**Background**

Steel service centres and shipyards cut heavy plate into blanks around the clock. They need a CNC plasma and oxy-fuel cutting gantry with a water table, and cutting must continue while the next plate is loaded. We will build 20 a year to order. Our trade is sheet, tube and plate fabrication with some milling. The folding press takes 4.3 m and the long mill 5.5 m.

**Goals**

- Cut two plates of 2,438 x 6,096 mm, up to 80 mm thick (92 kN each). Both torches reach every point.
- Let an overhead crane load one plate while the other is cut.
- Traverse at 338 mm/s both ways, reached within 0.2 s. Lost motion on reversal is at most 0.1 mm.
- Carry 10 kg at each torch. Lift the plasma torch at 250 mm/s and the oxy-fuel torch at 50 mm/s. Raised tips clear the thickest plate by 100 mm.
- Change the water level by at least 100 mm without a second reservoir.
- Keep the operator's controls beside the cut.
- Works cost: 150,000 euros, without the plasma supply.

**Constraints**

- Floor space is 20 x 7 m, cabinet doors open. Nothing may stand above 2.3 m, because the crane passes over.
- The slab carries 20 kN/m2 under the table.
- People step on the rails: 1,500 N on any spot. They lean on the controls with 500 N.
- Sparks, slag, spray and steel dust are constant. The control cabinet is IP54.
- Supply is 480 V three-phase, at most 5 kW without the plasma supply.
- The 400 A plasma torch has a 50.8 mm sleeve; the oxy-fuel torch has a 35 mm barrel. Gases arrive at up to 8 bar.
- Emergency stop follows category 1 of IEC 60204-1; arc and gas go off at once.

---

**Two plates, one line**

1. **Two tanks stand in line, 2,020 mm apart.** Each is 2,800 x 6,320 mm. The bridge parks between them, so the crane reaches either one. In a single long tank, landing a 92 kN plate would shake the slats and water under the running cut. Tanks side by side would add 2,800 mm to a machine 5.1 m wide and break the 7 m limit. The price is 2 m of floor length.

2. **The tanks lie flat on the slab.** Dry tank 45 kN, water 112, plate 92 and slag 63 make 312 kN on 17.7 m2, or 18 kN/m2. Legs would concentrate that load.

3. **Loose slats rest in lift-out frames on cross beams.** One frame takes 24 kN of plate, and its middle carrier about 15 kN. Below its slots the carrier is 120 x 10 mm: 15,000 x 1,554 / 8 / 24,000 = 121 MPa. The 100 x 150 x 6 beam sees 15,000 x 2,788 / 4 / 111,000 = 94 MPa. Both are S235. Slats and frames stay bare because they carry the arc current.

4. **Air moves the water.** A pump would need the reservoir that the brief excludes. Hoods on the tank floor trap up to 178 mm of air over a width of 2,388 mm. The level moves by 178 x 2,388 / 2,788 = 152 mm. Standpipes bring the air valves' mouths up to the rim, so an open valve spills no water.

**Rails that ignore heat and falling plate**

5. **The rails stand free of the tanks.** Guides on the tank walls would save the feet, but would move with heat and every plate landing. Each rail is 200 x 80 x 10 tube with a welded 25 mm bar, on feet at most 1,200 mm apart. With 7 kN on one block, 7,000 x 1,200³ / (48 x 206,000 x 11 million) gives 0.1 mm of sag. The beams' joints lie 125 mm from a foot, under a 12 mm splice plate; the sag there has still to be worked out. Size 35 guides are typically rated near 50 kN a block.

6. **Beams are 4,800 mm long, with one of 2,400 mm in each rail.** This suits the 5.5 m mill, which cuts guide and rack seats in line after welding.

7. **A 6 mm cover shields each rail.** It is open toward the tank, where the saddle reaches in. The free edge is estimated to bend 7 mm under 1,500 N, and the saddle runs 9 mm below it.

**Two tonnes without racking**

8. **Each side has its own motor.** The moving mass is about 2 t, so 338 mm/s in 0.2 s needs 2,000 x 1.69 = 3,400 N. Driving one side would put 3,400 N x 1,724 mm on two pairs of blocks 900 mm apart: 3.3 kN sideways on each block.

9. **Rack and pinion suits the 14.5 m travel.** A ball screw that long would sag and whip. Each drive gives 3.8 N m x 24 x 0.92 / 31.8 mm = 2,600 N; two give 5,200 N. The teeth face down, so slag can't settle in them.

10. **Springs hold the mesh closed.** A fixed mesh would need play for rack error. Two springs pull with 3,380 N. At the 7,800 N peak the teeth part with 3,010 N, and the drive weighs about 160 N. The 210 N left are within a spring's tolerance, so each pair must be measured before it is fitted, or the motors' peak torque set lower. Spring cups meet after 1 mm, before a tooth can jump. The 5 arcmin gearhead leaves 0.046 mm at the pitch line.

11. **The same drive unit moves the carriage.** Three alike save drawings, jigs and spares.

**Two torches on one carriage**

12. **The bridge is a folded steel box, 400 x 300 mm.** Walls are 8 mm and the top 10 mm. The carriage's 1,100 N bends it by 1,100 x 3,600³ / (48 x 206,000 x 190 million) = 0.03 mm. An open channel would twist under torches hung ahead of it.

13. **The carriage has an aluminium deck on four size 25 blocks.** The torches stand 300 mm apart. Between the switch flags, both cover the same 2,444 mm.

14. **Both lifters are alike.** Each is a 6061 channel with two size 15 guides and a 16 x 5 ball screw. The motor gives 2π x 0.8 x 0.9 / 0.005 = 900 N; 20 kg weighs 200 N. At 3,000 rpm the slide moves at 250 mm/s. A brake holds it without power. Covers, a shutter and felt wipers keep sparks out. Each torch hangs on a sprung collision sensor. At full depth the tips reach 15 mm below the slat tops, where a tipped-up blank would break a rigidly held oxy-fuel torch and start a fire. When a sensor trips, the controller stops the axes, puts out the arc and shuts the torch's gas.

**Leads, gas and the arc's way home**

15. **The cabinet rides on the right truck.** On the floor, it would send every motor cable through the long chain. That chain runs in a tray outside the rail. The second chain lies behind the beam, since an overhead festoon would obstruct the crane.

16. **Gas hoses bypass the cabinet.** Those from the floor inlet run unbroken to the units they feed. Every cabinet cable has its own gland.

17. **Arc current returns through slats, frames and tank.** The painted cross beams must be ground bare where the frames rest. Both rails and protective earth meet the table at one stud, so the arc's return does not cross blocks and pinions.

18. **The console travels on an arm of 100 x 100 x 5 tube.** A 500 N pull 1,090 mm above the arm, plus 600 N of console 620 mm forward, twists the root by 917 N m: about 10 MPa of shear, and bending adds as much.

**Making twenty a year**

- Tanks, legs, box and housings: laser-cut, folded and welded S235. There are no castings or dies to pay off. The longest fold is 3.8 m.
- Rail beams, cross beams and arm: sawn tube.
- Guide seats: milled after welding, which removes distortion.
- Deck: laser-cut, with its two seating edges milled.
- Lifter blocks and clamps: milled 6061, anodised.
- Bearing caps and spacers: turned.
- Bought: guides, racks, gearheads, servos, ball screws, chains, torches, gas units and switchgear.

**Assembly and service**

1. Anchor the feet, level and splice the beams, then fit racks, guides and blocks.
2. Fit saddles, drives and legs; load the mesh springs and close the covers.
3. Lay the tray and its chain.
4. Bolt on the box beam. Dowels locate the right leg; slots let the left one find its place.
5. Fit the rear housing's floor and chain, then the carriage, lifters and torches; close the housing's hood.
6. Fit cabinet and console, set the tanks and wire up.

Each lifter unscrews from the front. Hatches open the legs and the rear housing. Slats, frames and buckets lift out.

**Check against the brief**

The model that follows still lacks the zone limit, the bumpers and the longer carriage travel named here; all three hold up its release.

- Plate area: not yet met, and to be tested. Across, 3 mm is spare on each side, so plates must lie centred, and a switch that trips early would use it up. Nothing centres a plate that the crane sets down, and between the rims it can lie 171 mm off the middle. To reach it there, the carriage needs 168 mm more travel each way, but the rack ends after 55 and the guides after 83. A longer bridge top with its rack and guides, or a way to centre the plate, has to be worked out. Lengthwise, plates must lie toward the parking gap; the rear one has 96 mm of freedom and the front one 112.
- 80 mm plate: met statically, 121 of 235 MPa at worst. Crane impact is to be tested.
- Loading during cutting: met by the two tanks, but only the program keeps the bridge out of the one being loaded. A safety-rated zone limit must do so, and bumpers at both ends of each truck, reaching across the whole rail cover, must stop the bridge when they touch someone on the rails, and give by more than it needs to stop, response time included. That is 34 mm of braking, and 34 more for each 0.1 s of response. How the drives prove their position, how a tank is claimed for loading, and how the bumpers are carried and wired have to be worked out.
- Traverse: met; 338 mm/s needs 2,430 rpm at the motor. The 0.2 s needs 3,400 of 5,200 N.
- Lost motion: 0.046 mm from the gearhead; the whole path is to be tested.
- Torch load and lift speeds: met, 900 N against about 200 N.
- Torch fits: met, the clamps are made for 50.8 and 35 mm.
- Tip clearance: met, 155 mm. That the oxy-fuel torch's collision sensor trips before the torch breaks, but not under the pull of its hoses, is to be tested.
- Water level: met by calculation, 152 mm.
- Controls beside the cut, 500 N lean: met for the arm, about 20 of 235 MPa in twist and bending together. Its bolted joints are to be tested.
- Floor space: met, 17.7 x 5.1 m without the mains lead, or 6.0 m wide with the door open.
- Height: met, 1,990 mm over the torch-lead sleeve.
- Slab: met as an average, 18 kN/m2. The plate's share comes down under the side walls, at about 7 kN a metre; the buyer must say whether the slab bears that line load.
- Step load: to be tested. Only 2 mm remains under the cover.
- IP54: to be tested on the gasketed cabinet.
- Sparks, spray and dust: wear of guides and racks behind the open rail covers is to be tested.
- Gas at 8 bar: the gas and metering consoles are specified for it; inlet panel, hoses, torches and oxy-fuel valves still need a stated rating.
- Supply: met; 3 x 2,600 N at 338 mm/s is 2.6 kW, the lifts add 0.3 kW and the 24 V supply 0.24 kW, which leaves about 1.9 kW for losses.
- Stop: arc and gas go off at once by wire, and drive torque after 0.5 s. To be tested.
- Works cost: not costed; parts and hours must be priced against the 150,000 euros before release. Folded sheet, standard tube, three equal drives and two equal lifters serve it.

design.py (build123d, millimetres) builds the pieces and their assembly, and ends with product, the parts list, where each made piece names the folder of its shop programs. Part 1 of 7:

FILE: design.py
"""Plasma and oxy-fuel cutting gantry on floor rails, with its water table of two tanks.

x runs across the table, y along the rails, z up from the floor.
"""
import math
from collections import defaultdict
from functools import cache
from itertools import accumulate

from build123d import *


UP, DOWN, RIGHT, LEFT, BACK, FRONT = (0, 0, 1), (0, 0, -1), (1, 0, 0), (-1, 0, 0), (0, 1, 0), (0, -1, 0)
SIDES = {"right": 1, "left": -1}
SHEET, LIGHT_SHEET, HEAVY_SHEET, PLATE = 3, 2, 4, 8
LONG_BEND = 6  # inside radius on the bridge's long covers
SEAM = 2  # left open between two lengths of a bar or a cover


def grid(xs, ys):
    return [(x, y) for x in xs for y in ys]


def pair(distance, middle=0):
    return (middle - distance / 2, middle + distance / 2)


def row(count, pitch, middle=0):
    return [middle + pitch * (k - (count - 1) / 2) for k in range(count)]


def square(side, x=0, y=0):
    return grid(pair(side, x), pair(side, y))


def on_circle(diameter, x=0, y=0):
    """Four holes at 45 degrees on a bolt circle."""
    return square(diameter / math.sqrt(2), x, y)


# ---- Threads and standard parts
PITCH = {3: 0.5, 4: 0.7, 5: 0.8, 6: 1, 8: 1.25, 10: 1.5, 12: 1.75, 16: 2, 20: 2.5}
TAP_DRILL = {3: 2.5, 4: 3.3, 5: 4.2, 6: 5, 8: 6.8, 10: 8.5, 12: 10.2, 16: 14, 20: 17.5}
CLEAR = {3: 3.4, 4: 4.5, 5: 5.5, 6: 6.6, 8: 9, 10: 11, 12: 13.5, 16: 17.5, 20: 22}
COUNTERBORE = {4: 8, 6: 11, 10: 18}
DRILL_POINT, LEAD_IN, DOWEL_PLAY = 140, 0.5, 0.05
SWITCH_THREAD, SWITCH_LONG, SWITCH_GAP, SWITCH_NUT = 12, 55, 2.5, 6  # inductive switch, M12 x 1
BUTTON_THREAD, BUTTON_HOLE, CONTACT_DEEP = 22, 22.5, 44  # IEC 60947-5-1 panel devices
RAIL_BUFFER = {"d": 50, "long": 75, "stud": 10, "stud_long": 20}
BUFFER = {"d": 40, "long": 40, "stud": 8, "stud_long": 20}
LIFT_BUFFER = {"d": 15, "long": 20, "stud": 4, "stud_long": 8}
RIVET_HOLE, RIVET_LONG = {4: 6.1, 5: 7.1, 6: 9.1, 8: 11.1}, {4: 11, 5: 13, 6: 15, 8: 17}  # flush rivet nuts, for threads in sheet
STRIP_WALL, STRIP_LIP, WINDOW_CORNER = 2, 4, 20  # rubber on the edges of sheet that cables cross
GLAND, GLAND_THREAD, GLAND_PITCH, GLAND_NUT = {12: (15, 20, 6.5), 20: (24, 25, 14.5)}, 10, 1.5, 5  # EN 62444; for each thread: across flats, height and bore

# Profile rails and blocks to ISO 12090; "seat" is the height on which a rail screw bears
GUIDE_35 = {"wide": 34, "high": 29, "pitch": 80, "screw": 8, "seat": 17, "block": (100, 112, 48), "under": 7.5, "holes": (82, 62), "thread": 10, "deep": 18}
GUIDE_25 = {"wide": 23, "high": 22, "pitch": 60, "screw": 6, "seat": 13, "block": (48, 84, 40), "under": 5.5, "holes": (35, 35), "thread": 6, "deep": 8}
GUIDE_15 = {"wide": 15, "high": 12.5, "pitch": 60, "screw": 4, "seat": 7, "block": (34, 57, 24), "under": 4.5, "holes": (26, 26), "thread": 4, "deep": 6}

# Helical racks and pinions, AGMA quality 10, 200 of travel a turn
MODULE, PINION_TEETH, TRAVEL_A_TURN, BACKLASH = 2, 30, 200, 0.15
TOOTH_PITCH = TRAVEL_A_TURN / PINION_TEETH
HELIX = math.acos(math.pi * MODULE / TOOTH_PITCH)
FLANK = math.atan(math.tan(math.radians(20)) / math.cos(HELIX))
PINION_R, PINION_WIDE = TRAVEL_A_TURN / 2 / math.pi, 36
RACK_WIDE, RACK_BACK = 31.75, 22

# ---- Water table: two like tanks in line, one loaded while the other cuts, and the bridge parks between them; y from a tank's front
TANK_Y, TANK_LONG, TANK_WIDE, TANK_HIGH, TANK_WALL = {"front": 640, "rear": 8980}, 6320, 2800, 720, 6
TANK_INSIDE, TANK_CLEAR = TANK_WIDE - 2 * TANK_WALL, TANK_LONG - 2 * TANK_WALL
RIM_WIDE, RIM_THICK, RIM_PROUD, SIDE_LENGTHS = 50, 20, 40, 2  # a wall is welded from two lengths
SIDE_LONG, RIM_SIDE_LONG = TANK_CLEAR / SIDE_LENGTHS, (TANK_LONG + 2 * RIM_PROUD - 2 * RIM_WIDE) / SIDE_LENGTHS
FLOOR_PLATES = 3
BAY = TANK_CLEAR / FLOOR_PLATES
AIR_HOOD_WIDE, AIR_HOOD_TOP, AIR_PORT, HOOD_WEB_X = 2400, 250, (300, 60), pair(800)  # air under the hoods raises the water
TANK_TOE = (35, 130)  # an end wall flares at its foot
AIR_PORT_X, AIR_PORT_Z, DRAIN = {"air inlet": -700, "air vent": -1000}, 212, (-1260, 90)  # in the rear wall: the air ports just under the hood's roof, the drain where its valve can be screwed in
STANDPIPE, STANDPIPE_WALL, STANDPIPE_BEND, STANDPIPE_OUT = 70, 4, 140, 280  # lifts the mouth of each air valve to the rim, above any water level
SOCKET_D, SOCKET_LONG, SOCKET_THREAD, SOCKET_PITCH = 72, 32, 59.61, 2.309
VALVE_LONG, VALVE_NIPPLE, VALVE_BORE, VALVE_BALL, VALVE_STEM, LEVER_Y, LEVER = 120, 22, 50, 78, 14, 70, (160, 26, 5)
STANDPIPE_UP = TANK_HIGH - VALVE_LONG - SOCKET_LONG - AIR_PORT_Z
EARTH_STUD, WORK_CLAMP_AT, WORK_CLAMP_TURN = (1230, 70), (1342, 475, 0), 190
STAR_STUD = (1080, 70)  # on the rear tank: the one point at which both rails and the protective earth meet the table
CROSS_BEAM, CROSS_BEAM_WALL, CROSS_BEAM_TOP = (100, 150), 6, 430
FRAMES, FRAME_PITCH, FRAME_LONG, FRAME_BAR = 4, 1570, 1566, 6
FRAME_Y = row(FRAMES, FRAME_PITCH, TANK_LONG / 2)
FRAME_WIDE, FRAME_EYES = 2770, (-1200, 1000)  # the tank's walls locate a frame; its rear bar is turned round, so that its eyes stand clear of the next frame's
CARRIER_PITCH, CARRIER_HIGH, CARRIER_THICK, TIE_ROD, TIE_ROD_Z = 1330, 170, 10, 20, 50
SLAT_TOP, SLAT_HIGH, SLAT_THICK, SLAT_LONG, SLAT_Y = 650, 100, 5, 2760, row(20, 78)
BUCKET_LONG, BUCKET_BOTTOM, BUCKET_TOP, BUCKET_HIGH, BUCKET_Y = 2600, 520, 640, 150, pair(680)
WORK = (2438, 6096, 12)  # the plate that lies in the rear tank
THICKEST_PLATE, STEEL_WEIGHT = 80, 7.7e-5  # N a cubic millimetre

# ---- Rails; x from the guide's centre line, outward
GUIDE_X, BEAM_LONG, BEAMS = 1800, {"Rail beam": 4800, "Short rail beam": 2400}, 3 * ["Rail beam"] + ["Short rail beam"]
RAIL_LONG = sum(BEAM_LONG[beam] for beam in BEAMS)
BEAM_WIDE, BEAM_HIGH, BEAM_WALL, BEAM_X, BEAM_TOP = 200, 80, 10, 95, 145
BEAM_OUTER, BEAM_BOTTOM = BEAM_X + BEAM_WIDE / 2, BEAM_TOP - BEAM_HIGH
BAR_PITCH, BAR_INNER, BAR_WIDE, BAR_THICK = 2400, -95, 150, 25
BAR_TOP = BEAM_TOP + BAR_THICK
GUIDE_Z, GUIDE_SEAT_WIDE, GUIDE_LONG = BAR_TOP - 3, 42, 3360
RACK_X, RACK_START, RACK_Z, RACK_LONG, RACKS, RACK_SCREW_PITCH = -76, 600, BEAM_TOP + 1, 2000, 8, 200
SPLICE, SPLICE_X, SPLICE_HOLES = (100, 320, 12), 122, (70, 130)
FOOT_X, FOOT_LONG, FOOT_THICK = (-62, 240), 340, 16
FOOT_Y = [*range(125, RAIL_LONG, 1200), RAIL_LONG - 125]
ANCHORS, ANCHOR_SLOT = grid((19, 202), pair(300)), (27, 15)  # the slots let the left rail be set parallel to the right one
STUD, STUD_LONG, STUD_X, STUD_NUT = 16, 90, (-20, 216), 14.8
PAD_X, PAD_LONG, PAD_THICK = (-41, 240), 100, 15
COVER_INNER, COVER_OUTER, COVER_TOP, COVER_SLOPE, SKIRT_BOTTOM = -72, 245, 250, 78, 88
COVER_THICK, COVER_BEND = 6, 9  # a step of 1500 N (ISO 14122-2) bends its edge by 7, and the saddle runs 9 below it
CAP_THICK, CAP_BOTTOM, CAP_STEP, CAP_WINDOW = 10, 92, 190, (pair(40), (172, 206))
CAP_SCREWS = [(x, 236) for x in (-37, 44, 128)]
CAP_BOLTS = [(-74, 140), (-16, 140), (126, 116)]
RIB_THICK, RIB_INNER, SKIRT_SCREW_Z = 12, 75, 104
COVERS = 7
COVER_PITCH = (RAIL_LONG + 2 * RIB_THICK) / COVERS
COVER_Y = row(COVERS, COVER_PITCH, RAIL_LONG / 2)
RIB_Y = sorted([0, *pair(COVER_PITCH - 60), *pair(COVER_PITCH - 324)])
SLOPE_SCREW, SLOPE_WAY = Vector(COVER_OUTER - COVER_SLOPE / 2, 0, COVER_TOP - COVER_SLOPE / 2), Vector(-1, 0, -1).normalized()  # the cover's own screws
POST_THICK, POST_BUFFER, STRIKER_THICK = 25, (45, 210), 12  # a striker on each end of a saddle covers the buffer's face
FLAG, OVERRUN = (10, 100, 40), {"bridge": 30, "carriage": 13}  # a switch meets its flag this far before the buffer

# ---- Cable tray; x from its middle
TRAY_X, TRAY_Y, TRAY_WIDE, TRAY_BOTTOM, TRAY_TOP, TRAY_FLARE = 2238, 660, 282, 20, 167, 15  # the walls' flared lips lead the chain in
TRAY_LONG, LAST_TRAY = 2580, 1550  # the last length takes the chain's bend at the rear end of the travel
TRAYS = 2 * ["Front tray"] + ["Entry tray"] + 3 * ["Tray"] + ["Last tray"]
TRAY_FLOOR = TRAY_BOTTOM + SHEET
TRAY_DRAINS, TRAY_DRAIN = [y for middle in pair(TRAY_LONG / 2, 1205) for y in pair(90, middle)], 25
WALL_SLOT, WALL_SLOT_Z, SLOT_PAIR, STRAP_Y = 16, 85, 150, pair(TRAY_LONG / 2, TRAY_LONG / 2)
FRONT_SLOTS, REAR_SLOTS = row(6, 430, 1155), [TRAY_LONG / 2, *(y for middle in STRAP_Y for y in pair(SLOT_PAIR, middle))]
STRAP, STRAP_STUDS = (pair(190), (26, 84)), grid(pair(SLOT_PAIR), (70,)) + grid(pair(66), (40,))  # stiffens the outer wall under a pair of slots
TRAY_STUD, TRAY_STUD_LONG, TRAY_STUD_HOLE, TRAY_NUT = 8, 18, 8.1, 6.8  # clinched in flush, so that the walls stay smooth for the chain
TRAY_COVER_LONG, TRAY_COVERS, TRAY_COVER_TOP, TRAY_COVER_WIDE = 1400, 5, 166, TRAY_WIDE - 4 * SHEET - 1
BRACKET_Y = {1: (190, 970, 1760, 2290), -1: (30, 810, 1590)}
BRACKET_WIDE, BRACKET_FOOT, BRACKET_HIGH, BRACKET_HOLE, BRACKET_SLOT, BRACKET_SLOT_Z = 50, 45, 150, 28, 46, 112
BRACKET_STUDS = grid((0,), pair(30, BRACKET_SLOT_Z))
CONNECTOR_X, LEAD_BOX_X, CONNECTOR_Y, CONNECTOR, CONNECTOR_HOLES, LANES = 85, 0, 8100, (72, 100, 84), grid(pair(52), pair(76)), row(5, 50)
TRAY_WINDOW, TRAY_WINDOW_Y, TRAY_WINDOW_Z = (90, 80), 7850, 85  # the supply's leads and the gas hoses come in here
RAIL_CHAIN = {"wide": 270, "high": 84, "link": 90, "radius": 150}
RAIL_CHAIN_FIXED_Y, RAIL_CHAIN_BEND_Y, RAIL_CHAIN_TOW_Y = 8300, 13520, 785
CHAIN_TONGUE, CHAIN_TONGUE_THICK = 40, 6
RAMP = [(TRAY_Y + TRAY_COVERS * TRAY_COVER_LONG + SEAM, TRAY_COVER_TOP), (RAIL_CHAIN_FIXED_Y - CHAIN_TONGUE - SEAM, TRAY_FLOOR + RAIL_CHAIN["high"])]  # from the covers down to the chain's lower run
GAS_INLET, GAS_INLET_AT, GAS_INLET_FOOT = (400, 240, 260), (800, TRAY_WINDOW_Y, 0), 40  # on the floor between the tanks, in the open air
MAINS_WAY, MAINS_PLUG = [(2807, 7388), (3169, 6725), (3499, 6479), (3566, 5895)], (70, 150)

# ---- Trucks; x from the guide's centre line, outward, y from the pinion
GANTRY_Y, BRIDGE_RANGE = 7960, (-6600, 7900)  # 6096 of cut over each tank, and the way between them
SADDLE_Z, SADDLE_THICK, SADDLE_X, SADDLE_LONG, BLOCK_Y = GUIDE_Z + GUIDE_35["block"][2], 20, (-175, 70), 1100, pair(900)
SADDLE_TOP = SADDLE_Z + SADDLE_THICK
SADDLE_CLAMP_X, SADDLE_CLAMP_Y = (-130, 0), (*pair(720), *pair(300))  # holes that hold it on the mill
PINION_Z = RACK_Z - RACK_BACK - PINION_R
RISER_X, RISER_LONG, RISER_THICK, RISER_Y = (-175, -85), 400, 25, pair(700)
RISER_HOLES = grid((-155, -105), pair(320))
LEG_BOLTS = [(x, middle + y) for middle in RISER_Y for x, y in RISER_HOLES]
SWITCH_BLOCK, SWITCH_DROP, SWITCH_SCREWS, RAIL_SWITCH = (44, 20, 40), 25, pair(28), (-125, 300)
SWITCH_NOSE = BAR_INNER - SWITCH_GAP - RAIL_SWITCH[0]
LEG_INNER, LEG_OUTER, LEG_FRONT, LEG_REAR, LEG_TOE, TOE_X = -310, 30, -260, 740, 70, -110
LEG_BASE_Z, LEG_BASE_THICK, LEG_TOP, LEG_TOP_THICK = SADDLE_TOP + RISER_THICK, 15, 1120, 20
KNEE_Z, GUSSET_X = 775, -510
HATCH_Y, HATCH_Z, HATCH_LAP = (-225, 560), (310, 740), 22
HATCH_SCREWS = grid((HATCH_Y[0] + 30, sum(HATCH_Y) / 2, HATCH_Y[1] - 30), (HATCH_Z[0] - 11, HATCH_Z[1] + 11))
NOSE_FRONT, NOSE_Z, NOSE_SCREW_Y = -1060, 488, (-500, -330)
LEG_CABLE, LEG_CABLE_Y, DRIVER_HOLE = 120, 200, 22

# ---- Drive, the same on both trucks and on the carriage: the pinion at the origin, the rack toward +y
GEAR_RATIO, MOTOR_TORQUE, GEAR_EFFICIENCY = 24, 3.8, 0.92
GEAR_FACE, GEAR_PILOT, GEAR_CIRCLE, GEAR_SQUARE, GEAR_SHAFT, GEAR_INPUT_Z, GEAR_INPUT_Y = -39, 80, 100, 90, 22, -154, 100
KEY_WIDE, KEY_PROUD, WASHER_D, WASHER_THICK = 6, 2.5, 32, 4
DRIVE_TOP = SADDLE_Z - PINION_Z
DRIVE_PLATE, DRIVE_BOTTOM, DRIVE_PLATE_TOP, DRIVE_PLATE_THICK = 220, -48, 100, 12
DRIVE_GUIDE_X, DRIVE_GUIDE_Y, DRIVE_GUIDE_LONG = pair(170), 25, 140
DRIVE_BLOCK_Y = pair(70, DRIVE_GUIDE_Y)  # two blocks on each guide take the overhung pinion's couple
DRIVE_GUIDE_Z = GEAR_FACE - GUIDE_15["block"][2]
DRIVE_GROOVE_WIDE, DRIVE_GROOVE_DEEP = 18, 3  # each size 15 guide is set against its groove's outer flank, so a shoulder takes the drive's force either way; its screws and its blocks' are class 12.9
DRIVE_GROOVES = [pair(DRIVE_GROOVE_WIDE, x + side * (GUIDE_15["wide"] - DRIVE_GROOVE_WIDE) / 2) for x, side in zip(DRIVE_GUIDE_X, (-1, 1))]
DRIVE_FRAME, DRIVE_FRAME_THICK, DRIVE_FRAME_FACE = 230, 25, DRIVE_GUIDE_Z + DRIVE_GROOVE_DEEP
DRIVE_SEAT_Z = DRIVE_FRAME_FACE - DRIVE_FRAME_THICK / 2
DRIVE_CLAMP_HOLES = grid(pair(128), (-30, 75))  # holes that hold the frame on the mill
DRIVE_SCREWS, DRIVE_DOWELS, DRIVE_DOWEL = grid((*pair(200), *pair(50)), (DRIVE_SEAT_Z,)), grid(pair(124), (DRIVE_SEAT_Z,)), (8, 35)  # four M12 and two dowels hold the peak of 7800 N
DRIVE_RODS = [(x, GEAR_FACE + DRIVE_PLATE_THICK / 2) for x in pair(110)]
SPRING_WIRE, SPRING_D, SPRING_COILS, SPRING_FREE, SPRING_FITTED = 6, 32, 4, 55, 46  # 1690 N each, against the 3000 N with which the teeth part at peak force
CUP_THICK, CUP_SPIGOT, MESH_GIVE = 4, 19, 1  # the spigots of two cups meet before the pinion can jump a tooth
CUP_REACH = (SPRING_FITTED - MESH_GIVE) / 2
GUARD_WIDE, GUARD_FEET, GUARD_TOP, GUARD_Y, GUARD_SCREWS = 94, 132, 31, (-42, 27), grid(pair(114), (-30, 15))
BIG_SERVO = {"square": 100, "long": 195, "flange": 10, "pilot": 95, "circle": 115, "screw": 8, "shaft": 19, "shaft_long": 40, "plug": 28}
SMALL_SERVO = {"square": 60, "long": 150, "flange": 8, "pilot": 50, "circle": 70, "screw": 5, "shaft": 14, "shaft_long": 30, "plug": 20}

# ---- Bridge; x from the middle, y as for the trucks
BOX_LONG, BOX_FRONT, BOX_REAR, BOX_TOP, BOX_TOP_THICK, BOX_EAVE = 3640, -360, 40, 1440, 10, 80  # behind the fascia
BOX_BOTTOM, BOX_Y = LEG_TOP + LEG_TOP_THICK, (BOX_FRONT + BOX_REAR) / 2
DIAPHRAGM_X, END_FRAME_THICK = row(6, 600), 15
BOX_CAP_SCREWS = grid(pair(356, BOX_Y), (1185, 1400))
BOX_BOLTS, BOX_ACCESS, BOX_WASHER = [(1540, -215), (1540, -95), (1760, -215), (1760, -15)], 32, 3  # reached through plugged holes in the top
BOX_DOWELS, BOX_DOWEL, BOX_SLOT = grid((1600, 1720), (-120,)), 12, 26  # the right leg is dowelled; the left one finds its place in slots, and is tightened last
FASCIA_LONG, FASCIA_FRONT, FASCIA_BOTTOM, FASCIA_TOP = 3800, -400, 1235, 1485
FASCIA = [(BOX_FRONT + 12, FASCIA_TOP), (FASCIA_FRONT + 25, FASCIA_TOP), (FASCIA_FRONT, FASCIA_TOP - 25), (FASCIA_FRONT, FASCIA_BOTTOM + 20), (FASCIA_FRONT + 20, FASCIA_BOTTOM), (BOX_FRONT, FASCIA_BOTTOM)]
STOP_BUTTON, STOP_CABLE, CAP_GROMMET = (-305, 1395), (1700, 1300), 14
SHIELD_GAP, SHIELD_TOP, SHIELD_SCREWS = 15, 1230, [(x, 1195) for x in row(7, 580)]
SHIELD_SPACERS = [(x, 700) for x in (-1100, -350, 350, 1100)]
CROSS_PAD_PITCH, CROSS_PAD_THICK, CROSS_PAD_BAR = 1680, 19, 22  # the bars are welded on with 3 of stock, and milled on the finished beam
CROSS_GUIDE_Z, CROSS_GUIDE_Y, CROSS_PINION_Y = BOX_TOP + CROSS_PAD_THICK, (-310, -10), -100
FRONT_PAD_WIDE, REAR_PAD_WIDE, REAR_PAD_FRONT = 50, 80, -64
CROSS_RACK_LONG, CROSS_RACK_PITCH, CROSS_RACK_HOLE, CROSS_RACK_SEAT = 1440, 120, 13, 25
CROSS_PINION_Z = CROSS_GUIDE_Z + RACK_WIDE / 2
CROSS_POST, CROSS_POST_Y = (60, 90), -130
HOUSE_FRONT, HOUSE_TOP, HOUSE_EAVE, HOUSE_SLOT, HOUSE_SEAM, HOUSE_LAP = 370, 1765, 1690, 1550, 1270, 1310
HOUSE_FLOOR, HOUSE_LONG = BOX_BOTTOM + HEAVY_SHEET, 2 * (GUIDE_X + LEG_OUTER - HEAVY_SHEET)
HOUSE_ROOF = [(LEG_REAR, HOUSE_TOP), (HOUSE_FRONT + HOUSE_TOP - HOUSE_EAVE, HOUSE_TOP), (HOUSE_FRONT, HOUSE_EAVE)]
HOUSE_SCREWS = [(x, 1288) for x in row(3, 1555)]
HOUSE_BOLTS, HOUSE_TIES = grid((1760,), (100, 650)), [(x, 1195) for x in row(4, 900)]
ROOF_HATCH, ROOF_LAP = ((520, 1500), (490, 695)), 28  # over the gas console and the ignition box
ROOF_SCREWS = grid(row(3, 450, sum(ROOF_HATCH[0]) / 2), (ROOF_HATCH[1][0] - 15, ROOF_HATCH[1][1] + 15))
LID_X, LID_HOLES = pair(BOX_LONG / 2), grid(row(3, 800), (62,))
LID_SCREWS = [(middle + x, y) for middle in LID_X for x, y in LID_HOLES]
CROSS_CHAIN = {"wide": 140, "high": 60, "link": 70, "radius": 156}
CROSS_CHAIN_Y, CROSS_CHAIN_FIXED_X, CROSS_CHAIN_BEND_X, CROSS_CHAIN_TOW_X, TROUGH_X = 455, 420, -865, 200, (-1650, 230)
GAS_CONSOLE, GAS_CONSOLE_X, IGNITION_BOX, IGNITION_BOX_X, UNITS_Y, UNIT_FOOT = (406, 180, 290), 760, (283, 152, 219), 1300, 635, 20

# ---- Cabinet and its housing on the right truck
SHELF_OUTER, SHELF_BOTTOM, SHELF_TOP = 620, 275, 425
HOOD_TOP, HOOD_OUTER, HOOD_SLOPE, HOOD_BOTTOM = 1295, 490, 80, 1190
HOOD = [(HOOD_OUTER, HOOD_BOTTOM), (HOOD_OUTER, HOOD_TOP - HOOD_SLOPE), (HOOD_OUTER - HOOD_SLOPE, HOOD_TOP), (LEG_OUTER, HOOD_TOP)]
HOUSING_LONG, CABINET_Y = LEG_REAR - LEG_FRONT - 2 * HEAVY_SHEET, (LEG_FRONT + LEG_REAR) / 2
HOUSING_BOLTS, HOUSING_CABLE = grid((-180, 660), (480, 1050)), (LEG_CABLE_Y, 520)
CABINET_BACK, CABINET_FRONT, CABINET_TOP, DOOR_STILE, DOOR_SILL, DOOR_DEEP = 200, 495, HOOD_BOTTOM - SEAM, 50, 28, 10
DOOR_FACE, GASKET_WIDE, GASKET_THICK, GASKET_INSET = CABINET_FRONT + DOOR_DEEP, 12, 11, (32, 10)  # foam, squeezed to 8
CABINET_Z = (SHELF_TOP + CABINET_TOP) / 2
CABINET_BOLTS = grid((290, 440), pair(640, CABINET_Y + 60))
TOW_THICK, TOW_MOUTH, TOW_VENTS = 6, (pair(RAIL_CHAIN["wide"] + 10, TRAY_X - GUIDE_X), (0, 370)), grid(row(3, 170, 330), row(5, 190, CABINET_Y))
TOW_TOP = SHELF_BOTTOM + TOW_THICK
RISER_WINDOW, RISER_WINDOWS = (120, 270), {"cables": (120, -90), "hoses": (120, 565)}  # the hoses climb behind the shut cabinet, apart from its glands
# Every cable enters the cabinet's back through a gland of its own; nothing that carries gas does
LARGE_GLANDS = ("mains", "data", "right motor", "left motor", "cross motor", "oxy motor", "plasma motor", "control", "console supply", "console bus")
SMALL_GLANDS = ("earth", "arc interlock", "gas shut-off", "right switch", "housing earth", "left switch", "right stop", "left stop", "console stop", "valve supply", "height ring", "arc voltage",
                "carriage earth", "house earth", "console earth")
GLANDS = {name: (d, (-200 + k * pitch, z)) for d, names, pitch, z in ((20, LARGE_GLANDS, 40, 460), (12, SMALL_GLANDS, 28, 495)) for k, name in enumerate(names)}
DOOR_HIGH, DOOR_FITTINGS_Z, DOOR_OPENS = CABINET_TOP - SHELF_TOP - 2 * SEAM, (590, 1060), 110
DOOR_CLAMPS, LATCH_THREAD, LATCH_DEEP, CAM_THICK = grid((LEG_FRONT + DOOR_STILE + 25,), DOOR_FITTINGS_Z), 20, DOOR_DEEP + PLATE, 5  # a cam turns behind the frame's front stile
HINGE_HIGH, HINGE_THICK, HINGE_OUT, HINGE_KNUCKLE, HINGE_PIN = 80, 4, 9, 14, 8
HINGES, LEAF_SCREWS, WING_SCREWS = [(DOOR_FACE + HINGE_THICK, LEG_REAR + HINGE_OUT, z) for z in DOOR_FITTINGS_Z], grid((-50,), pair(50)), grid((-70,), pair(50))
DOOR_FANS, FAN_SQUARE, FAN_HOLES = [(CABINET_Y + 300, 560), (CABINET_Y + 20, 1060)], 150, 136
BOND_STUDS = {"floor": ((380, 560, SHELF_TOP + SHEET), UP), "door": ((DOOR_FACE - LIGHT_SHEET, 600, 800), LEFT), "housing": ((LEG_OUTER + HEAVY_SHEET, 330, 480), RIGHT)}
BOND_STUDS.update({"house": ((1060, 680, HOUSE_FLOOR), UP), "hood": ((1060, LEG_REAR - SHEET, 1450), FRONT)})
SPACER_D, SPACER_LONG = 16, SHIELD_GAP
# The mounting panel, seen from the door, from its middle
PANEL, PANEL_Z, PANEL_SCREWS = (880, 640), 835, grid(pair(840), pair(600))
PANEL_FACE = CABINET_BACK + 2 * SHEET + SPACER_LONG
AMPLIFIER, LIFT_AMPLIFIER, LINE_FILTER, UNIT_TAB = (70, 180, 180), (50, 180, 150), (60, 180, 80), 16
UPPER_ROW, LOWER_ROW, DUCT_ROW, EARTH_ROW = 170, -130, 10, -260
AMPLIFIER_X, LIFT_AMPLIFIER_X, LINE_FILTER_X = (-360, -275, -190), (-115, -50), 30
ISOLATOR, ISOLATOR_X, ISOLATOR_SHAFT = (54, 80, 70), 60, 6
DOOR_SWITCH = (CABINET_Y + ISOLATOR_X, PANEL_Z + LOWER_ROW)
DIN_LONG, DIN_SPOTS, DIN_HOLES, TERMINAL_DEEP = 340, [(260, UPPER_ROW), (-230, LOWER_ROW)], pair(320), 5
DIN_DEVICES = {  # width, height, depth, and where each one sits
    "Power supply": ((60, 125, 120), [(125, UPPER_ROW)]), "Safety relay": ((90, 100, 115), [(205, UPPER_ROW)]),
    "Bus coupler": ((90, 100, 70), [(300, UPPER_ROW)]), "Height control": ((60, 100, 100), [(380, UPPER_ROW)]),
    "Breaker": ((54, 85, 75), [(-345, LOWER_ROW)]), "Contactor": ((45, 85, 95), [(-285, LOWER_ROW), (-235, LOWER_ROW)]),
    "Terminal strip": ((104, 60, 48), [(-145, LOWER_ROW)])}
DUCT, DUCT_HOLES, EARTH_BAR, EARTH_HOLES = (840, 40, 60), row(3, 380), (240, 20, 10), pair(210)

# ---- Console on the left truck; y from its post
CONSOLE_X, CONSOLE_Y, CONSOLE_WIDE, CONSOLE_BOTTOM, CONSOLE_TOP, CONSOLE_BACK = -2380, -730, 560, 785, 1590, 150
CONSOLE = [(CONSOLE_BACK, CONSOLE_TOP), (-140, CONSOLE_TOP), (-180, 1150), (-330, 830), (-330, CONSOLE_BOTTOM)]
CONSOLE_INSIDE, CONSOLE_FLOOR_THICK = CONSOLE_WIDE - 2 * SHEET, 6
CONSOLE_BACK_SCREWS, CONSOLE_BOLTS, CONSOLE_CABLE = [(128, 850), (128, 1530)], square(124), 70
BOND_STUDS["console"] = ((-150, 40, CONSOLE_BOTTOM + CONSOLE_FLOOR_THICK), UP)
BEZEL, SCREEN, SCREEN_RISE, SCREEN_CUTOUT, SCREEN_SCREWS = (500, 380, 6), (430, 270), 15, (440, 320), grid(pair(470), pair(350))
PANE, PANE_BED, PANE_ROOM = 3, 1, 1.5
DESK_STOP, DESK_JOYSTICKS, DESK_BUTTONS = (-200, -30), [(30, -105), (190, -105)], [(x, 20) for x in row(6, 50, 65)]
ARM, ARM_WALL, ARM_Y, ARM_Z, ARM_FLANGE, ARM_FLANGE_THICK = 100, 5, -110, 500, 180, 12  # behind the tank
ARM_BOLTS = square(140, ARM_Y, ARM_Z)
ARM_OUT, ARM_FORWARD, ARM_UP = -CONSOLE_X - GUIDE_X - LEG_OUTER - ARM_FLANGE_THICK, ARM_Y - CONSOLE_Y, CONSOLE_BOTTOM - PLATE - ARM_Z

# ---- Carriage; x from its middle
CARRIAGE_X, CARRIAGE_REACH, CARRIAGE_WIDE = -300, 1385, 520  # each torch covers 2440 between the switches
CARRIAGE_RANGE = (-CARRIAGE_REACH - CARRIAGE_X, CARRIAGE_REACH - CARRIAGE_X)
TOOL_FRONT, TOOL_THICK, TOOL_BOTTOM, TOOL_TOP = -430, 12.7, 1130, 1700
DECK_Z, DECK_THICK, DECK_FRONT, DECK_REAR = CROSS_GUIDE_Z + GUIDE_25["block"][2], 20, TOOL_FRONT + TOOL_THICK, CROSS_PINION_Y + DRIVE_TOP
DECK_TOP, DECK_MIDDLE = DECK_Z + DECK_THICK, DECK_Z + DECK_THICK / 2
CROSS_BLOCKS = grid(pair(340), CROSS_GUIDE_Y)
DECK_SCREW_X, DRIVE_BAR_SCREW_X = (-238, -50, 50, 238), (*pair(282), *pair(252))
WEB_X, WEB_LONG, WEB_TOP, WEB_SCREW_Y, WEB_SCREW_Z = pair(476), 215, 1660, (-370, -230), (1580, 1645)
CARRIAGE_COVER_SCREWS = [(-385, 1555), (-265, 1545), (-385, 1620)]
CARRIAGE_TOP, CARRIAGE_REAR, CARRIAGE_SLOPE, CARRIAGE_SIDE = 1815, 240, 50, WEB_X[1] + TOOL_THICK / 2 + LIGHT_SHEET
CARRIAGE_ROOF = [(CARRIAGE_SIDE, CARRIAGE_TOP - CARRIAGE_SLOPE), (CARRIAGE_SIDE - CARRIAGE_SLOPE, CARRIAGE_TOP), (CARRIAGE_SLOPE - CARRIAGE_SIDE, CARRIAGE_TOP), (-CARRIAGE_SIDE, CARRIAGE_TOP - CARRIAGE_SLOPE)]
CARRIAGE_GROMMET, COVER_GROMMET = (-150, 1620), 24
CROSS_SWITCH, DECK_CABLE, TOOL_CABLE_X, TOOL_CABLE_Z = (0, -225), (-100, -200), 45, 1640
METERING, METERING_Y, METERING_SCREWS = (282, 155, 270), -322, grid(pair(200), (-380, -270))
TOW_ARM_X, TOW_ARM_SCREWS = (165, 240), [(185, -120), (222, -120), (222, 5)]
BOND_STUDS["carriage"] = ((200, -60, DECK_TOP + PLATE), UP)
BOARD, BOARD_AT, BOARD_HOLES, STANDOFF = (100, 130, 2), (-178, -122), grid(pair(90), pair(120)), 10
BOARD_BOX, BOARD_BOX_WALL, BOARD_LID, BOARD_BOX_SCREWS = (124, 154, 50), 2, 4, grid(pair(112), pair(142))
BOARD_Z = DECK_TOP + BOARD_BOX_WALL + STANDOFF
BOARD_CORNER, BOARD_INLET, BOARD_SAFE_INLET, BOARD_PLUG_HIGH = 3, (0, 55), (0, -57), 9
BOARD_PLUGS = dict(zip(("oxy home", "plasma home", "cross home", "plasma collision", "laser", "oxy collision", "flame", "igniter", "heating oxygen", "cutting oxygen", "fuel"), grid(pair(76), row(6, 19, -2.5))))
CAMERA_SCREWS, CAMERA_SHELF, CAMERA_AT, LASER_AT = [(x, 1185) for x in pair(80)], 1140, (-22, -475), (32, -475)
STATIONS = {"plasma": (150, 240), "oxy": (-150, 196)}  # place across the tool plate, and height above the lowest point

# ---- Lifter, the same at both stations: y out from the tool plate, z up from the base's lower end
STROKE, LEAD, LIFT_TORQUE = 250, 5, 0.8
LIFT_WIDE, LIFT_DEEP, LIFT_LONG, CHANNEL_WIDE, CHANNEL_FLOOR = 130, 35, 420, 50, 15
LIFT_GUIDE_X, LIFT_GUIDE_LONG, LIFT_MOUNTS, LIFT_SEAT = pair(88), 400, grid(pair(32), (30, 100, 170, 395)), 8.5
SCREW_Y, SCREW_D, NUT_D, NUT_CIRCLE, NUT_FLANGE = 37, 16, 28, 38, 10  # ball screw 16 x 5, nut to DIN 69051
END_DEEP, END_BLOCK_THICK, BEARING_BLOCK_THICK = 75, 20, 25
END_SCREWS, END_DOWELS, END_DOWEL = [(x, 22) for x in pair(108)], [(x, 12) for x in pair(76)], 5
FIXED_BEARING, LOOSE_BEARING, SEAT_PRESS, JOURNAL_PLAY = (12, 28, 8), (10, 26, 8), 0.01, 0.02  # 7001 and 6000; the 6000 is pressed to a shoulder in its seat, and the screw floats in it
BEARING_TOP, BEARING_SUNK, CAP_GAP = LIFT_LONG + BEARING_BLOCK_THICK, 3, 0.3  # the cap's spigot enters the bearings' seat and clamps them, and its rim centres the motor mount
BEARING_FACE = BEARING_TOP - BEARING_SUNK
BEARING_CAP_THICK, BEARING_CAP_CIRCLE, BEARING_CAP_BORE, PILOT_PLAY, MOUNT_HIGH, COUPLING_D, COUPLING_LONG = 6, 40, 24, 0.04, 58, 30, 34
COUPLING_SCREWS, COUPLING_SEAT = grid((-11,), pair(22)), 3
MOTOR_Z = BEARING_TOP + MOUNT_HIGH
SCREW_END = MOTOR_Z - SMALL_SERVO["shaft_long"] - 1
LIFT_BUFFER_AT, LIFT_SWITCH_AT, LIFT_SWITCH_X = (38, 62), (24, 347), -25.5  # the nut bracket passes the switch at 1.5
LIFT_COVER_WIDE, LIFT_COVER_X, LIFT_SIDE_Z = 94, pair(20), (90, 300)
SLIDE_WIDE, SLIDE_HIGH, SLIDE_THICK, SLIDE_EAR, SLIDE_BACK = 128, 130, 12, 10, LIFT_DEEP + GUIDE_15["block"][2]
SLIDE_FRONT, SLIDE_LOWEST = SLIDE_BACK + SLIDE_THICK + SLIDE_EAR, LIFT_BUFFER["long"] + SLIDE_HIGH / 2
LIFT_BLOCKS, SLIDE_SEAT, SLIDE_GAP = grid(LIFT_GUIDE_X, pair(72)), 7, LIFT_COVER_WIDE + 2 * SEAM
NUT_BRACKET, NUT_SCREWS = (48, 40), [(x, -10) for x in pair(36)]
SHUTTER, SHUTTER_Z, WIPER, WIPER_Z = (LIFT_WIDE + 4 * LIGHT_SHEET + SEAM, 20), (-345, 345), (10, 5), (-1, LIFT_LONG + 1)  # the shutter covers both slots over the whole stroke, and rubs on two felt wipers
TORCH_PLATE_THICK, TORCH_PLATE_SCREWS, CLAMP_Z = 30, grid(pair(113), pair(72)), -350
TORCH_FACE = SLIDE_FRONT + LIGHT_SHEET + TORCH_PLATE_THICK
BREAKAWAY_D, BREAKAWAY_LONG, BREAKAWAY_FLANGE, BREAKAWAY_CIRCLE = 90, 60, 8, 76
CLAMP_WIDE, CLAMP_HIGH, CLAMP_AXIS, CLAMP_FRONT, CLAMP_SLIT, CLAMP_SEAT = 84, 56, 45, 78, 1, 10
CLAMP_SCREWS, CLAMP_MOUNTS = grid(pair(68), pair(36)), [(0, z) for z in pair(30)]
PLASMA_SLEEVE, OXY_BARREL, TIP_DROP, PLASMA_LONG, OXY_LONG, OXY_INLETS = 50.8, 35, 230, 343, 440, row(3, 27)  # a tip reaches 15 below the slats' top
INLET_THREAD, INLET_PITCH, INLET_LONG, SWIVEL_NUT, VALVE_FOOT = 14.3, 1.411, 12, (17.5, 16), 24  # 9/16-18 to EN 560, left-hand for the fuel and right-hand for oxygen
GAS_VALVES = {"fuel": ("Fuel valve", "Fuel nut", 85, 57), "cutting oxygen": ("Gas valve", "Gas nut", 145, 126), "heating oxygen": ("Heating valve", "Heating nut", 85, 57)}  # with the heights of hose and coil
IGNITER_X, IGNITER_TOP = -55, 190
SPARK_X, SPARK_ROOT, SPARK_WIRE = -34, 45, 3
SPARK_BENDS = [(SPARK_X, 40), (-15, 28), (-7, -2)]  # the igniter's electrode is cranked through the height ring, and ends beside the tip's mouth


# ---- Features that many pieces share

FROM_BASE = (Align.CENTER, Align.CENTER, Align.MIN)


def facing(way, spot=(0, 0, 0)):
    """A place whose +z points the given way."""
    way = Vector(way)
    return Plane(spot, x_dir=BACK if abs(way.X) > 1e-6 else RIGHT, z_dir=way).location


def at_x(x, spots):
    return [(x, y, z) for y, z in spots]


def at_y(y, spots):
    return [(x, y, z) for x, z in spots]


def at_z(z, spots):
    return [(x, y, z) for x, y in spots]


def mirrored(spots):
    return [(side * x, y) for side in SIDES.values() for x, y in spots]


def block(xs, ys, zs, mode=Mode.ADD):
    with Locations((sum(xs) / 2, sum(ys) / 2, sum(zs) / 2)):
        Box(abs(xs[1] - xs[0]), abs(ys[1] - ys[0]), abs(zs[1] - zs[0]), mode=mode)


def boss(spots, way, d, long, mode=Mode.ADD):
    with Locations(*[facing(way, spot) for spot in spots]):
        Cylinder(d / 2, long, align=FROM_BASE, mode=mode)


def hole(spots, way, d, deep):
    boss(spots, way, d, deep, Mode.SUBTRACT)


def drill_point(spots, way, d, deep):
    with Locations(*[facing(way, Vector(spot) + Vector(way) * deep) for spot in spots]):
        Cone(d / 2, 0, d / 2 / math.tan(math.radians(DRILL_POINT / 2)), align=FROM_BASE, mode=Mode.SUBTRACT)


def tapped(spots, way, d, deep):
    """Blind threads, drilled three pitches deeper."""
    drilled = deep + math.ceil(3 * PITCH[d])
    hole(spots, way, d, deep)
    hole(spots, way, TAP_DRILL[d], drilled)
    drill_point(spots, way, TAP_DRILL[d], drilled)


def counterbored(spots, way, screw, through, sunk):
    hole(spots, way, CLEAR[screw], through)
    hole(spots, way, COUNTERBORE[screw], sunk)


def bore(spot, way, d, deep):
    """A seat with its lead-in chamfer."""
    hole([spot], way, d, deep)
    with Locations(facing(way, spot)):
        Cone(d / 2 + LEAD_IN, d / 2, LEAD_IN, align=FROM_BASE, mode=Mode.SUBTRACT)


def rectangle(xs, ys, corner=0, mode=Mode.ADD):
    with Locations((sum(xs) / 2, sum(ys) / 2)):
        size = abs(xs[1] - xs[0]), abs(ys[1] - ys[0])
        RectangleRounded(*size, corner, mode=mode) if corner else Rectangle(*size, mode=mode)


def window(xs, ys, corner):
    rectangle(xs, ys, corner, Mode.SUBTRACT)


def rounds(spots, d):
    with Locations(*spots):
        Circle(d / 2, mode=Mode.SUBTRACT)


def slots(spots, long, wide, turn=0):
    with Locations(*spots):
        SlotOverall(long, wide, rotation=turn, mode=Mode.SUBTRACT)


def outline(*points):
    Polygon(*points, align=None)


def corners(sketch, *points):
    return [sketch.vertices().sort_by_distance(point)[0] for point in points]


def opening(plane, xs, ys, corner, deep):
    """A window with round corners through a folded sheet."""
    with BuildSketch(plane) as sketch:
        rectangle(xs, ys, corner)
    extrude(sketch.sketch, amount=deep, both=True, mode=Mode.SUBTRACT)


def folded(line, thick, radius=None):
    """The section of a sheet that is folded along a line; the metal lies on the line's left."""
    radius = radius or thick
    points = [Vector(p) for p in line]
    ways = [(b - a).normalized() for a, b in zip(points, points[1:])]
    lefts = [Vector(-way.Y, way.X) for way in ways]
    with BuildSketch(mode=Mode.PRIVATE) as section:
        with BuildLine():
            for depth in (0, thick):
                last = points[0] + lefts[0] * depth
                for corner, way, onward, before, after in zip(points[1:], ways, ways[1:], lefts, lefts[1:]):
                    hand = math.copysign(1, way.cross(onward).Z)
                    on_line, middle = radius + thick * (hand > 0), (before + after).normalized()
                    centre = corner + middle * (hand * on_line / middle.dot(before))
                    start, crown, end = (centre - n * (hand * on_line - depth) for n in (before, middle, after))
                    Line(last, start)
                    ThreePointArc(start, crown, end)
                    last = end
                Line(last, points[-1] + lefts[-1] * depth)
            Line(points[0], points[0] + lefts[0] * thick)
            Line(points[-1], points[-1] + lefts[-1] * thick)
        make_face()
    return section.sketch


def hollow_section(wide, high, wall):
    """Cold-formed tube to EN 10219."""
    RectangleRounded(wide, high, 2 * wall)
    RectangleRounded(wide - 2 * wall, high - 2 * wall, wall, mode=Mode.SUBTRACT)


def turned(*points):
    """A body of revolution about z, from (radius, z) points."""
    with BuildPart() as part:
        with BuildSketch(Plane.XZ):
            outline(*points)
        revolve(axis=Axis.Z)
    return part.part


def block_holes(guide, x=0, y=0):
    return grid(pair(guide["holes"][0], x), pair(guide["holes"][1], y))


def guide_holes(guide, long, middle=0):
    return row(math.ceil(long / guide["pitch"]), guide["pitch"], middle)


def chain_holes(chain, middle=0):
    return pair(chain["wide"] - 50, middle)


def unit_holes(size, x=0, y=0):
    return grid(pair(size[0] + UNIT_FOOT, x), pair(size[1] - 2 * UNIT_FOOT, y))


def tab_holes(size, x=0, y=0):
    return grid((x,), pair(size[1] + UNIT_TAB, y))


# ---- Standard parts

def hexagon(across, high, z=0, mode=Mode.ADD):
    with BuildSketch(Plane.XY.offset(z)) as sketch:
        RegularPolygon(across / 2, 6, major_radius=False)
    extrude(sketch.sketch, amount=high, mode=mode)


@cache
def cap_screw(d, long):
    head, key = {3: (5.5, 2.5), 4: (7, 3), 5: (8.5, 4), 6: (10, 5), 8: (13, 6), 10: (16, 8), 12: (18, 10), 16: (24, 14)}[d]
    with BuildPart() as part:
        boss([(0, 0, 0)], UP, head, d)
        boss([(0, 0, 0)], DOWN, d, long)
        hexagon(key, d, 0.45 * d, Mode.SUBTRACT)
    return part.part


@cache
def button_screw(d, long):
    head, key = {4: (7.6, 2.5), 5: (9.5, 3), 6: (10.5, 4), 8: (14, 5)}[d]
    high = 0.55 * d
    with BuildPart() as part:
        add(turned((0, -long), (d / 2, -long), (d / 2, 0), (head / 2, 0), (head / 2, 0.2 * high), (0.4 * head, 0.65 * high), (0.24 * head, high), (0, high)))
        hexagon(key, high, 0.4 * high, Mode.SUBTRACT)
    return part.part


@cache
def hex_bolt(d, long):
    with BuildPart() as part:
        hexagon(*{10: (16, 6.4)}[d])
        boss([(0, 0, 0)], DOWN, d, long)
    return part.part


def nut(d, across, high):
    with BuildPart() as part:
        hexagon(across, high)
        hole([(0, 0, 0)], UP, d, high)
    return part.part


def rivet_nut(d):
    """The bulge that setting raises behind the sheet isn't drawn"""
    return turned((d / 2, 0), (RIVET_HOLE[d] / 2, 0), (RIVET_HOLE[d] / 2, -RIVET_LONG[d]), (d / 2, -RIVET_LONG[d]))


def edge_strip(wide, high, thick):
    """A rubber channel round a window; z = 0 is the middle of the sheet."""
    with BuildPart() as part:
        with BuildSketch():
            rectangle(pair(wide + 2 * STRIP_LIP), pair(high + 2 * STRIP_LIP), WINDOW_CORNER + STRIP_LIP)
            window(pair(wide - 2 * STRIP_WALL), pair(high - 2 * STRIP_WALL), WINDOW_CORNER - STRIP_WALL)
        extrude(amount=thick / 2 + STRIP_WALL, both=True)
        with BuildSketch():
            Rectangle(2 * wide, 2 * high)
            window(pair(wide), pair(high), WINDOW_CORNER)
        extrude(amount=thick / 2, both=True, mode=Mode.SUBTRACT)
    return part.part


def grommet(d, inside, thick):
    seat, lip, face = d / 2, d / 2 + 1.5, thick / 2
    half = [(seat, face), (lip, face), (lip, face + STRIP_WALL), (inside / 2, face + STRIP_WALL)]
    return turned(*half, *[(r, -z) for r, z in reversed(half)])


def cable_gland(d):
    """Its sealing ring, which closes on the cable, isn't drawn"""
    across, high, inside = GLAND[d]
    with BuildPart() as part:
        add(turned((0, -GLAND_THREAD), (d / 2, -GLAND_THREAD), (d / 2, 0), (across / 2 - 0.5, 0), (across / 2 - 0.5, high - 3), (inside / 2 + 1.5, high), (0, high)))
        hexagon(across, 4)
        hexagon(across, high / 3, high / 3)
        hole([(0, 0, high)], DOWN, inside, high + GLAND_THREAD)
    return part.part


def gland_nut(d):
    return nut(d, GLAND[d][0] + 2, GLAND_NUT)


def pin(d, long):
    return turned((0, 0), (0.4 * d, 0), (d / 2, d / 10), (d / 2, long - d / 10), (0.4 * d, long), (0, long))


def floor_anchor(d, across, grip):
    """What stands above the concrete: stud, washer and nut."""
    with BuildPart() as part:
        boss([(0, 0, 0)], UP, d, grip + 1.8 * d)
        boss([(0, 0, grip)], UP, 2 * d, 2)
        hexagon(across, 0.85 * d, grip + 2)
    return part.part


def buffer(size):
    r, stud = size["d"] / 2, size["stud"] / 2
    return turned((0, -size["stud_long"]), (stud, -size["stud_long"]), (stud, 0), (r, 0), (r, size["long"] - 1), (r - 1, size["long"]), (0, size["long"]))


def guide_section(guide, play=0):
    w, h = guide["wide"] / 2, guide["high"]
    half = [(w, 0), (w, 0.3 * h), (0.72 * w, 0.42 * h), (0.72 * w, 0.55 * h), (w, 0.67 * h), (w, 0.9 * h), (0.84 * w, h)]
    half = [(x + play, z + play * (z > 0.8 * h)) for x, z in half]
    return half + [(-x, z) for x, z in reversed(half)]


def guide_rail(guide, long):
    with BuildPart() as part:
        with BuildSketch(Plane.XZ):
            outline(*guide_section(guide))
        extrude(amount=long / 2, both=True)
        spots = grid((0,), guide_holes(guide, long))
        hole(at_z(0, spots), UP, CLEAR[guide["screw"]], guide["high"])
        hole(at_z(guide["seat"], spots), UP, 1.6 * guide["screw"] + 1.2, guide["high"])
    return part.part


def guide_block(guide):
    """A ball block with its two end caps, seals and grease nipple."""
    wide, long, high = guide["block"]
    with BuildPart() as part:
        block(pair(wide), pair(0.72 * long), (guide["under"], high))
        block(pair(min(wide - 1, 2 * guide["wide"])), pair(long), (guide["under"], high - 1))
        boss([(0, long / 2, (guide["high"] + high) / 2)], BACK, guide["screw"], guide["screw"])
        with BuildSketch(Plane.XZ):
            outline(*guide_section(guide, 0.04))
        extrude(amount=long, both=True, mode=Mode.SUBTRACT)
        hole(at_z(high, block_holes(guide)), DOWN, guide["thread"], guide["deep"])
    return part.part


def rack(long):
    """A helical rack along x, its pitch line on y = 0 and its teeth toward -y; the ends follow a tooth gap."""
    lean, skew = MODULE * math.tan(FLANK), RACK_WIDE / 2 * math.tan(HELIX)
    tooth = [(-TOOTH_PITCH / 4 - 1.25 * lean, 1.25 * MODULE), (-TOOTH_PITCH / 4 + lean, -MODULE), (TOOTH_PITCH / 4 - lean, -MODULE), (TOOTH_PITCH / 4 + 1.25 * lean, 1.25 * MODULE)]
    teeth = [(middle + x, y) for middle in row(round(long / TOOTH_PITCH), TOOTH_PITCH, skew) for x, y in tooth]
    start, end = pair(long, skew)
    with BuildPart() as part:
        with BuildSketch(Plane.XY.offset(-RACK_WIDE / 2)):
            outline((start, 1.25 * MODULE), *teeth, (end, 1.25 * MODULE), (end, RACK_BACK), (start, RACK_BACK))
        extrude(amount=math.hypot(RACK_WIDE, 2 * skew), dir=(-2 * skew, 0, RACK_WIDE))
    return part.part


def keyed(z0, z1, d, play=0, mode=Mode.ADD):
    """A shaft along z with its parallel key (DIN 6885) toward +x, or the bore for it."""
    boss([(0, 0, z0)], UP, d + play, z1 - z0, mode)
    block((0, d / 2 + KEY_PROUD + 5 * play), pair(KEY_WIDE + play), (z0, z1) if play else (z0 + 2, z1 - 10), mode)

def servo_case(size):
    """A servo motor with its encoder cap and hybrid plug; the flange lies on z = 0."""
    side, long = size["square"], size["long"]
    with BuildPart() as part:
        with BuildSketch():
            RectangleRounded(side, side, 4)
            rounds(on_circle(size["circle"]), CLEAR[size["screw"]])
        extrude(amount=size["flange"])
        with BuildSketch():
            RegularPolygon(side / 2 - 0.5, 8, major_radius=False, rotation=22.5)
        extrude(amount=0.75 * long)
        boss([(0, 0, 0)], UP, 0.9 * side, long)
        boss([(0, 0, 0)], DOWN, size["pilot"] - 0.04, 3)
        boss([(0, 0, 0.86 * long)], RIGHT, size["plug"], side / 2 + size["plug"])
        hole([(0, 0, -3)], UP, size["shaft"] + 0.06, 0.7 * long + 4)
        hole([(0, 0, 0.12 * long - 0.03)], UP, 0.55 * side + 1, 0.48 * long + 0.06)
    return part.part


def servo_rotor(size):
    with BuildPart() as part:
        keyed(-size["shaft_long"], 0, size["shaft"])
        boss([(0, 0, 0)], UP, size["shaft"], 0.7 * size["long"])
        boss([(0, 0, 0.12 * size["long"])], UP, 0.55 * size["square"], 0.48 * size["long"])
    return part.part


def bearing_ring(size, outer):
    inside, outside, wide = size
    split = inside + 0.32 * (outside - inside)
    low, high = (split + 0.6, outside) if outer else (inside, split)
    return turned((low / 2, 0), (high / 2, 0), (high / 2, wide), (low / 2, wide))


def chain_end(chain):
    """The mounting bracket and the first two links of an enclosed cable chain."""
    wide, high, link = chain["wide"], chain["high"], chain["link"]
    with BuildPart() as part:
        block(pair(wide), (-CHAIN_TONGUE, CHAIN_TONGUE + 2 * link), (0, high))
        block(pair(wide - 16), (-CHAIN_TONGUE, CHAIN_TONGUE + 2 * link), (CHAIN_TONGUE_THICK, high - CHAIN_TONGUE_THICK), Mode.SUBTRACT)
        block(pair(wide - 16), pair(2 * CHAIN_TONGUE), (CHAIN_TONGUE_THICK, high), Mode.SUBTRACT)
        block(pair(wide), pair(4, CHAIN_TONGUE + link), (high - 2, high), Mode.SUBTRACT)
        hole(at_z(0, grid(chain_holes(chain), (0,))), UP, CLEAR[6], CHAIN_TONGUE_THICK)
    return part.part


def chain_bend(chain):
    """The links that lie in the chain's bend, with three more on the floor of the trough."""
    wide, high, radius, straight = chain["wide"], chain["high"], chain["radius"], 3 * chain["link"]
    middle, turns = radius + high / 2, [math.radians(a) for a in range(-75, 76, 30)]

    def band(half):
        rings = [[(r / math.cos(math.radians(15)) * math.cos(a), middle + r / math.cos(math.radians(15)) * math.sin(a)) for a in turns] for r in (radius + half, radius - half)]
        return [(-straight, high / 2 - half), *rings[0], (0, middle + radius + half), (0, middle + radius - half), *reversed(rings[1]), (-straight, high / 2 + half)]

    with BuildPart() as part:
        with BuildSketch(Plane.YZ):
            outline(*band(high / 2))
        extrude(amount=wide / 2, both=True)
        with BuildSketch(Plane.YZ):
            outline(*band(high / 2 - CHAIN_TONGUE_THICK))
        extrude(amount=wide / 2 - 8, both=True, mode=Mode.SUBTRACT)
        for k in (1, 2):
            block(pair(wide), pair(4, -k * chain["link"]), (high - 2, high), Mode.SUBTRACT)
    return part.part


def floor_unit(size):
    """A steel case with a lid and two mounting feet."""
    wide, deep, high = size
    with BuildPart() as part:
        block(pair(wide - 4), pair(deep - 4), (0, high))
        block(pair(wide), pair(deep), (high - 30, high))
        block(pair(wide + 2 * UNIT_FOOT), pair(deep - 4), (0, SHEET))
        hole(at_z(0, unit_holes(size)), UP, CLEAR[6], SHEET)
    return part.part


def panel_unit(size):
    """A book-style case with two mounting tabs, cooling slots and plugs on its front."""
    wide, high, deep = size
    with BuildPart() as part:
        block(pair(wide), pair(high), (0, deep - 12))
        block(pair(wide), pair(high + 2 * UNIT_TAB), (0, SHEET))
        hole(at_z(0, tab_holes(size)), UP, CLEAR[5], SHEET)
        for y in row(3, 55):
            block(pair(wide / 2), pair(36, y), (0, deep))
        for z in row(4, 10, 35):
            block(pair(wide - 12), (high / 2 - 3, high / 2), pair(5, z), Mode.SUBTRACT)
    return part.part


def din_device(size):
    """A case with a terminal step at each end and a clip for the 35 mm rail of IEC 60715."""
    wide, high, deep = size
    with BuildPart() as part:
        block(pair(wide), pair(high), (5, 0.7 * deep))
        block(pair(wide), pair(0.55 * high), (5, deep))
        block(pair(wide), pair(35), (6.5, 7.5), Mode.SUBTRACT)
        block(pair(wide), pair(32), (5, 7), Mode.SUBTRACT)
        hole(at_z(0.7 * deep, grid(row(round(wide / 15), 13), pair(0.78 * high))), DOWN, 6, TERMINAL_DEEP)
    return part.part


def panel_head(*head):
    """The operator of a 22 mm panel device, from (radius, z) points above the panel."""
    return turned((0, -14), (BUTTON_THREAD / 2, -14), (BUTTON_THREAD / 2, 0), *head)


# ---- Water table

def tank_end(ports):
    half = [(TANK_WIDE / 2 + TANK_TOE[0], 0), (TANK_WIDE / 2, TANK_TOE[1]), (TANK_WIDE / 2, TANK_HIGH - RIM_THICK)]
    with BuildPart() as part:
        with BuildSketch(Plane.XZ):
            outline(*half, *[(-x, z) for x, z in reversed(half)])
            if ports:
                rounds(ports, STANDPIPE - 2 * STANDPIPE_WALL)
        extrude(amount=TANK_WALL / 2, both=True)
    return part.part


def make_tank_front():
    return tank_end([])


def make_tank_rear():
    return tank_end([DRAIN, *grid(AIR_PORT_X.values(), (AIR_PORT_Z,))])


def make_tank_side():
    with BuildPart() as part:
        block(pair(TANK_WALL), pair(SIDE_LONG), (0, TANK_HIGH - RIM_THICK))
    return part.part


def make_tank_floor():
    with BuildPart() as part:
        block(pair(TANK_INSIDE), pair(BAY), (0, TANK_WALL))
    return part.part


def make_side_rim():
    with BuildPart() as part:
        block(pair(RIM_WIDE), pair(RIM_SIDE_LONG), (0, RIM_THICK))
    return part.part


def make_end_rim():
    with BuildPart() as part:
        block(pair(TANK_WIDE + 2 * RIM_PROUD), pair(RIM_WIDE), (0, RIM_THICK))
    return part.part


def make_air_hood():
    """One bay of the air chamber; water passes through the ports at the foot of its skirts."""
    left, right = pair(AIR_HOOD_WIDE)
    with BuildPart() as part:
        with BuildSketch(Plane.XZ):
            add(folded([(right, TANK_WALL), (right, AIR_HOOD_TOP), (left, AIR_HOOD_TOP), (left, TANK_WALL)], TANK_WALL, 1.5 * TANK_WALL))
        extrude(amount=BAY / 2, both=True)
        for y in row(3, BAY / 3):
            opening(Plane.YZ, pair(AIR_PORT[0], y), pair(2 * AIR_PORT[1], TANK_WALL), 20, AIR_HOOD_WIDE)
    return part.part


def make_hood_web():
    """Props the hood; water passes at its foot, and air at its top."""
    with BuildPart() as part:
        with BuildSketch(Plane.YZ):
            rectangle(pair(BAY - 2 * SEAM), (TANK_WALL, AIR_HOOD_TOP - TANK_WALL))
            for y in row(3, BAY / 3):
                window(pair(AIR_PORT[0], y), pair(2 * AIR_PORT[1], TANK_WALL), 20)
            for y in pair(BAY / 3):
                window(pair(100, y), pair(80, AIR_HOOD_TOP), 20)
        extrude(amount=TANK_WALL / 2, both=True)
    return part.part


def make_cross_beam():
    with BuildPart() as part:
        with BuildSketch(Plane.YZ):
            hollow_section(*CROSS_BEAM, CROSS_BEAM_WALL)
        extrude(amount=TANK_INSIDE / 2, both=True)
    return part.part


def make_standpipe():
    """The water stands in it no higher than in the tank, so that an open air valve spills none."""
    with BuildPart() as part:
        with BuildLine(Plane.YZ) as way:
            FilletPolyline((0, 0), (STANDPIPE_OUT, 0), (STANDPIPE_OUT, STANDPIPE_UP), radius=STANDPIPE_BEND)
        with BuildSketch(Plane.XZ):
            Circle(STANDPIPE / 2)
            Circle(STANDPIPE / 2 - STANDPIPE_WALL, mode=Mode.SUBTRACT)
        sweep(path=way.wire())
    return part.part


def make_valve_socket():
    """A weld socket, tapped G2."""
    with BuildPart() as part:
        Cylinder(SOCKET_D / 2, SOCKET_LONG, align=FROM_BASE)
        chamfer(part.edges().sort_by(Axis.Z)[-1], 1)
        hole([(0, 0, 0)], UP, SOCKET_THREAD, SOCKET_LONG)
    return part.part
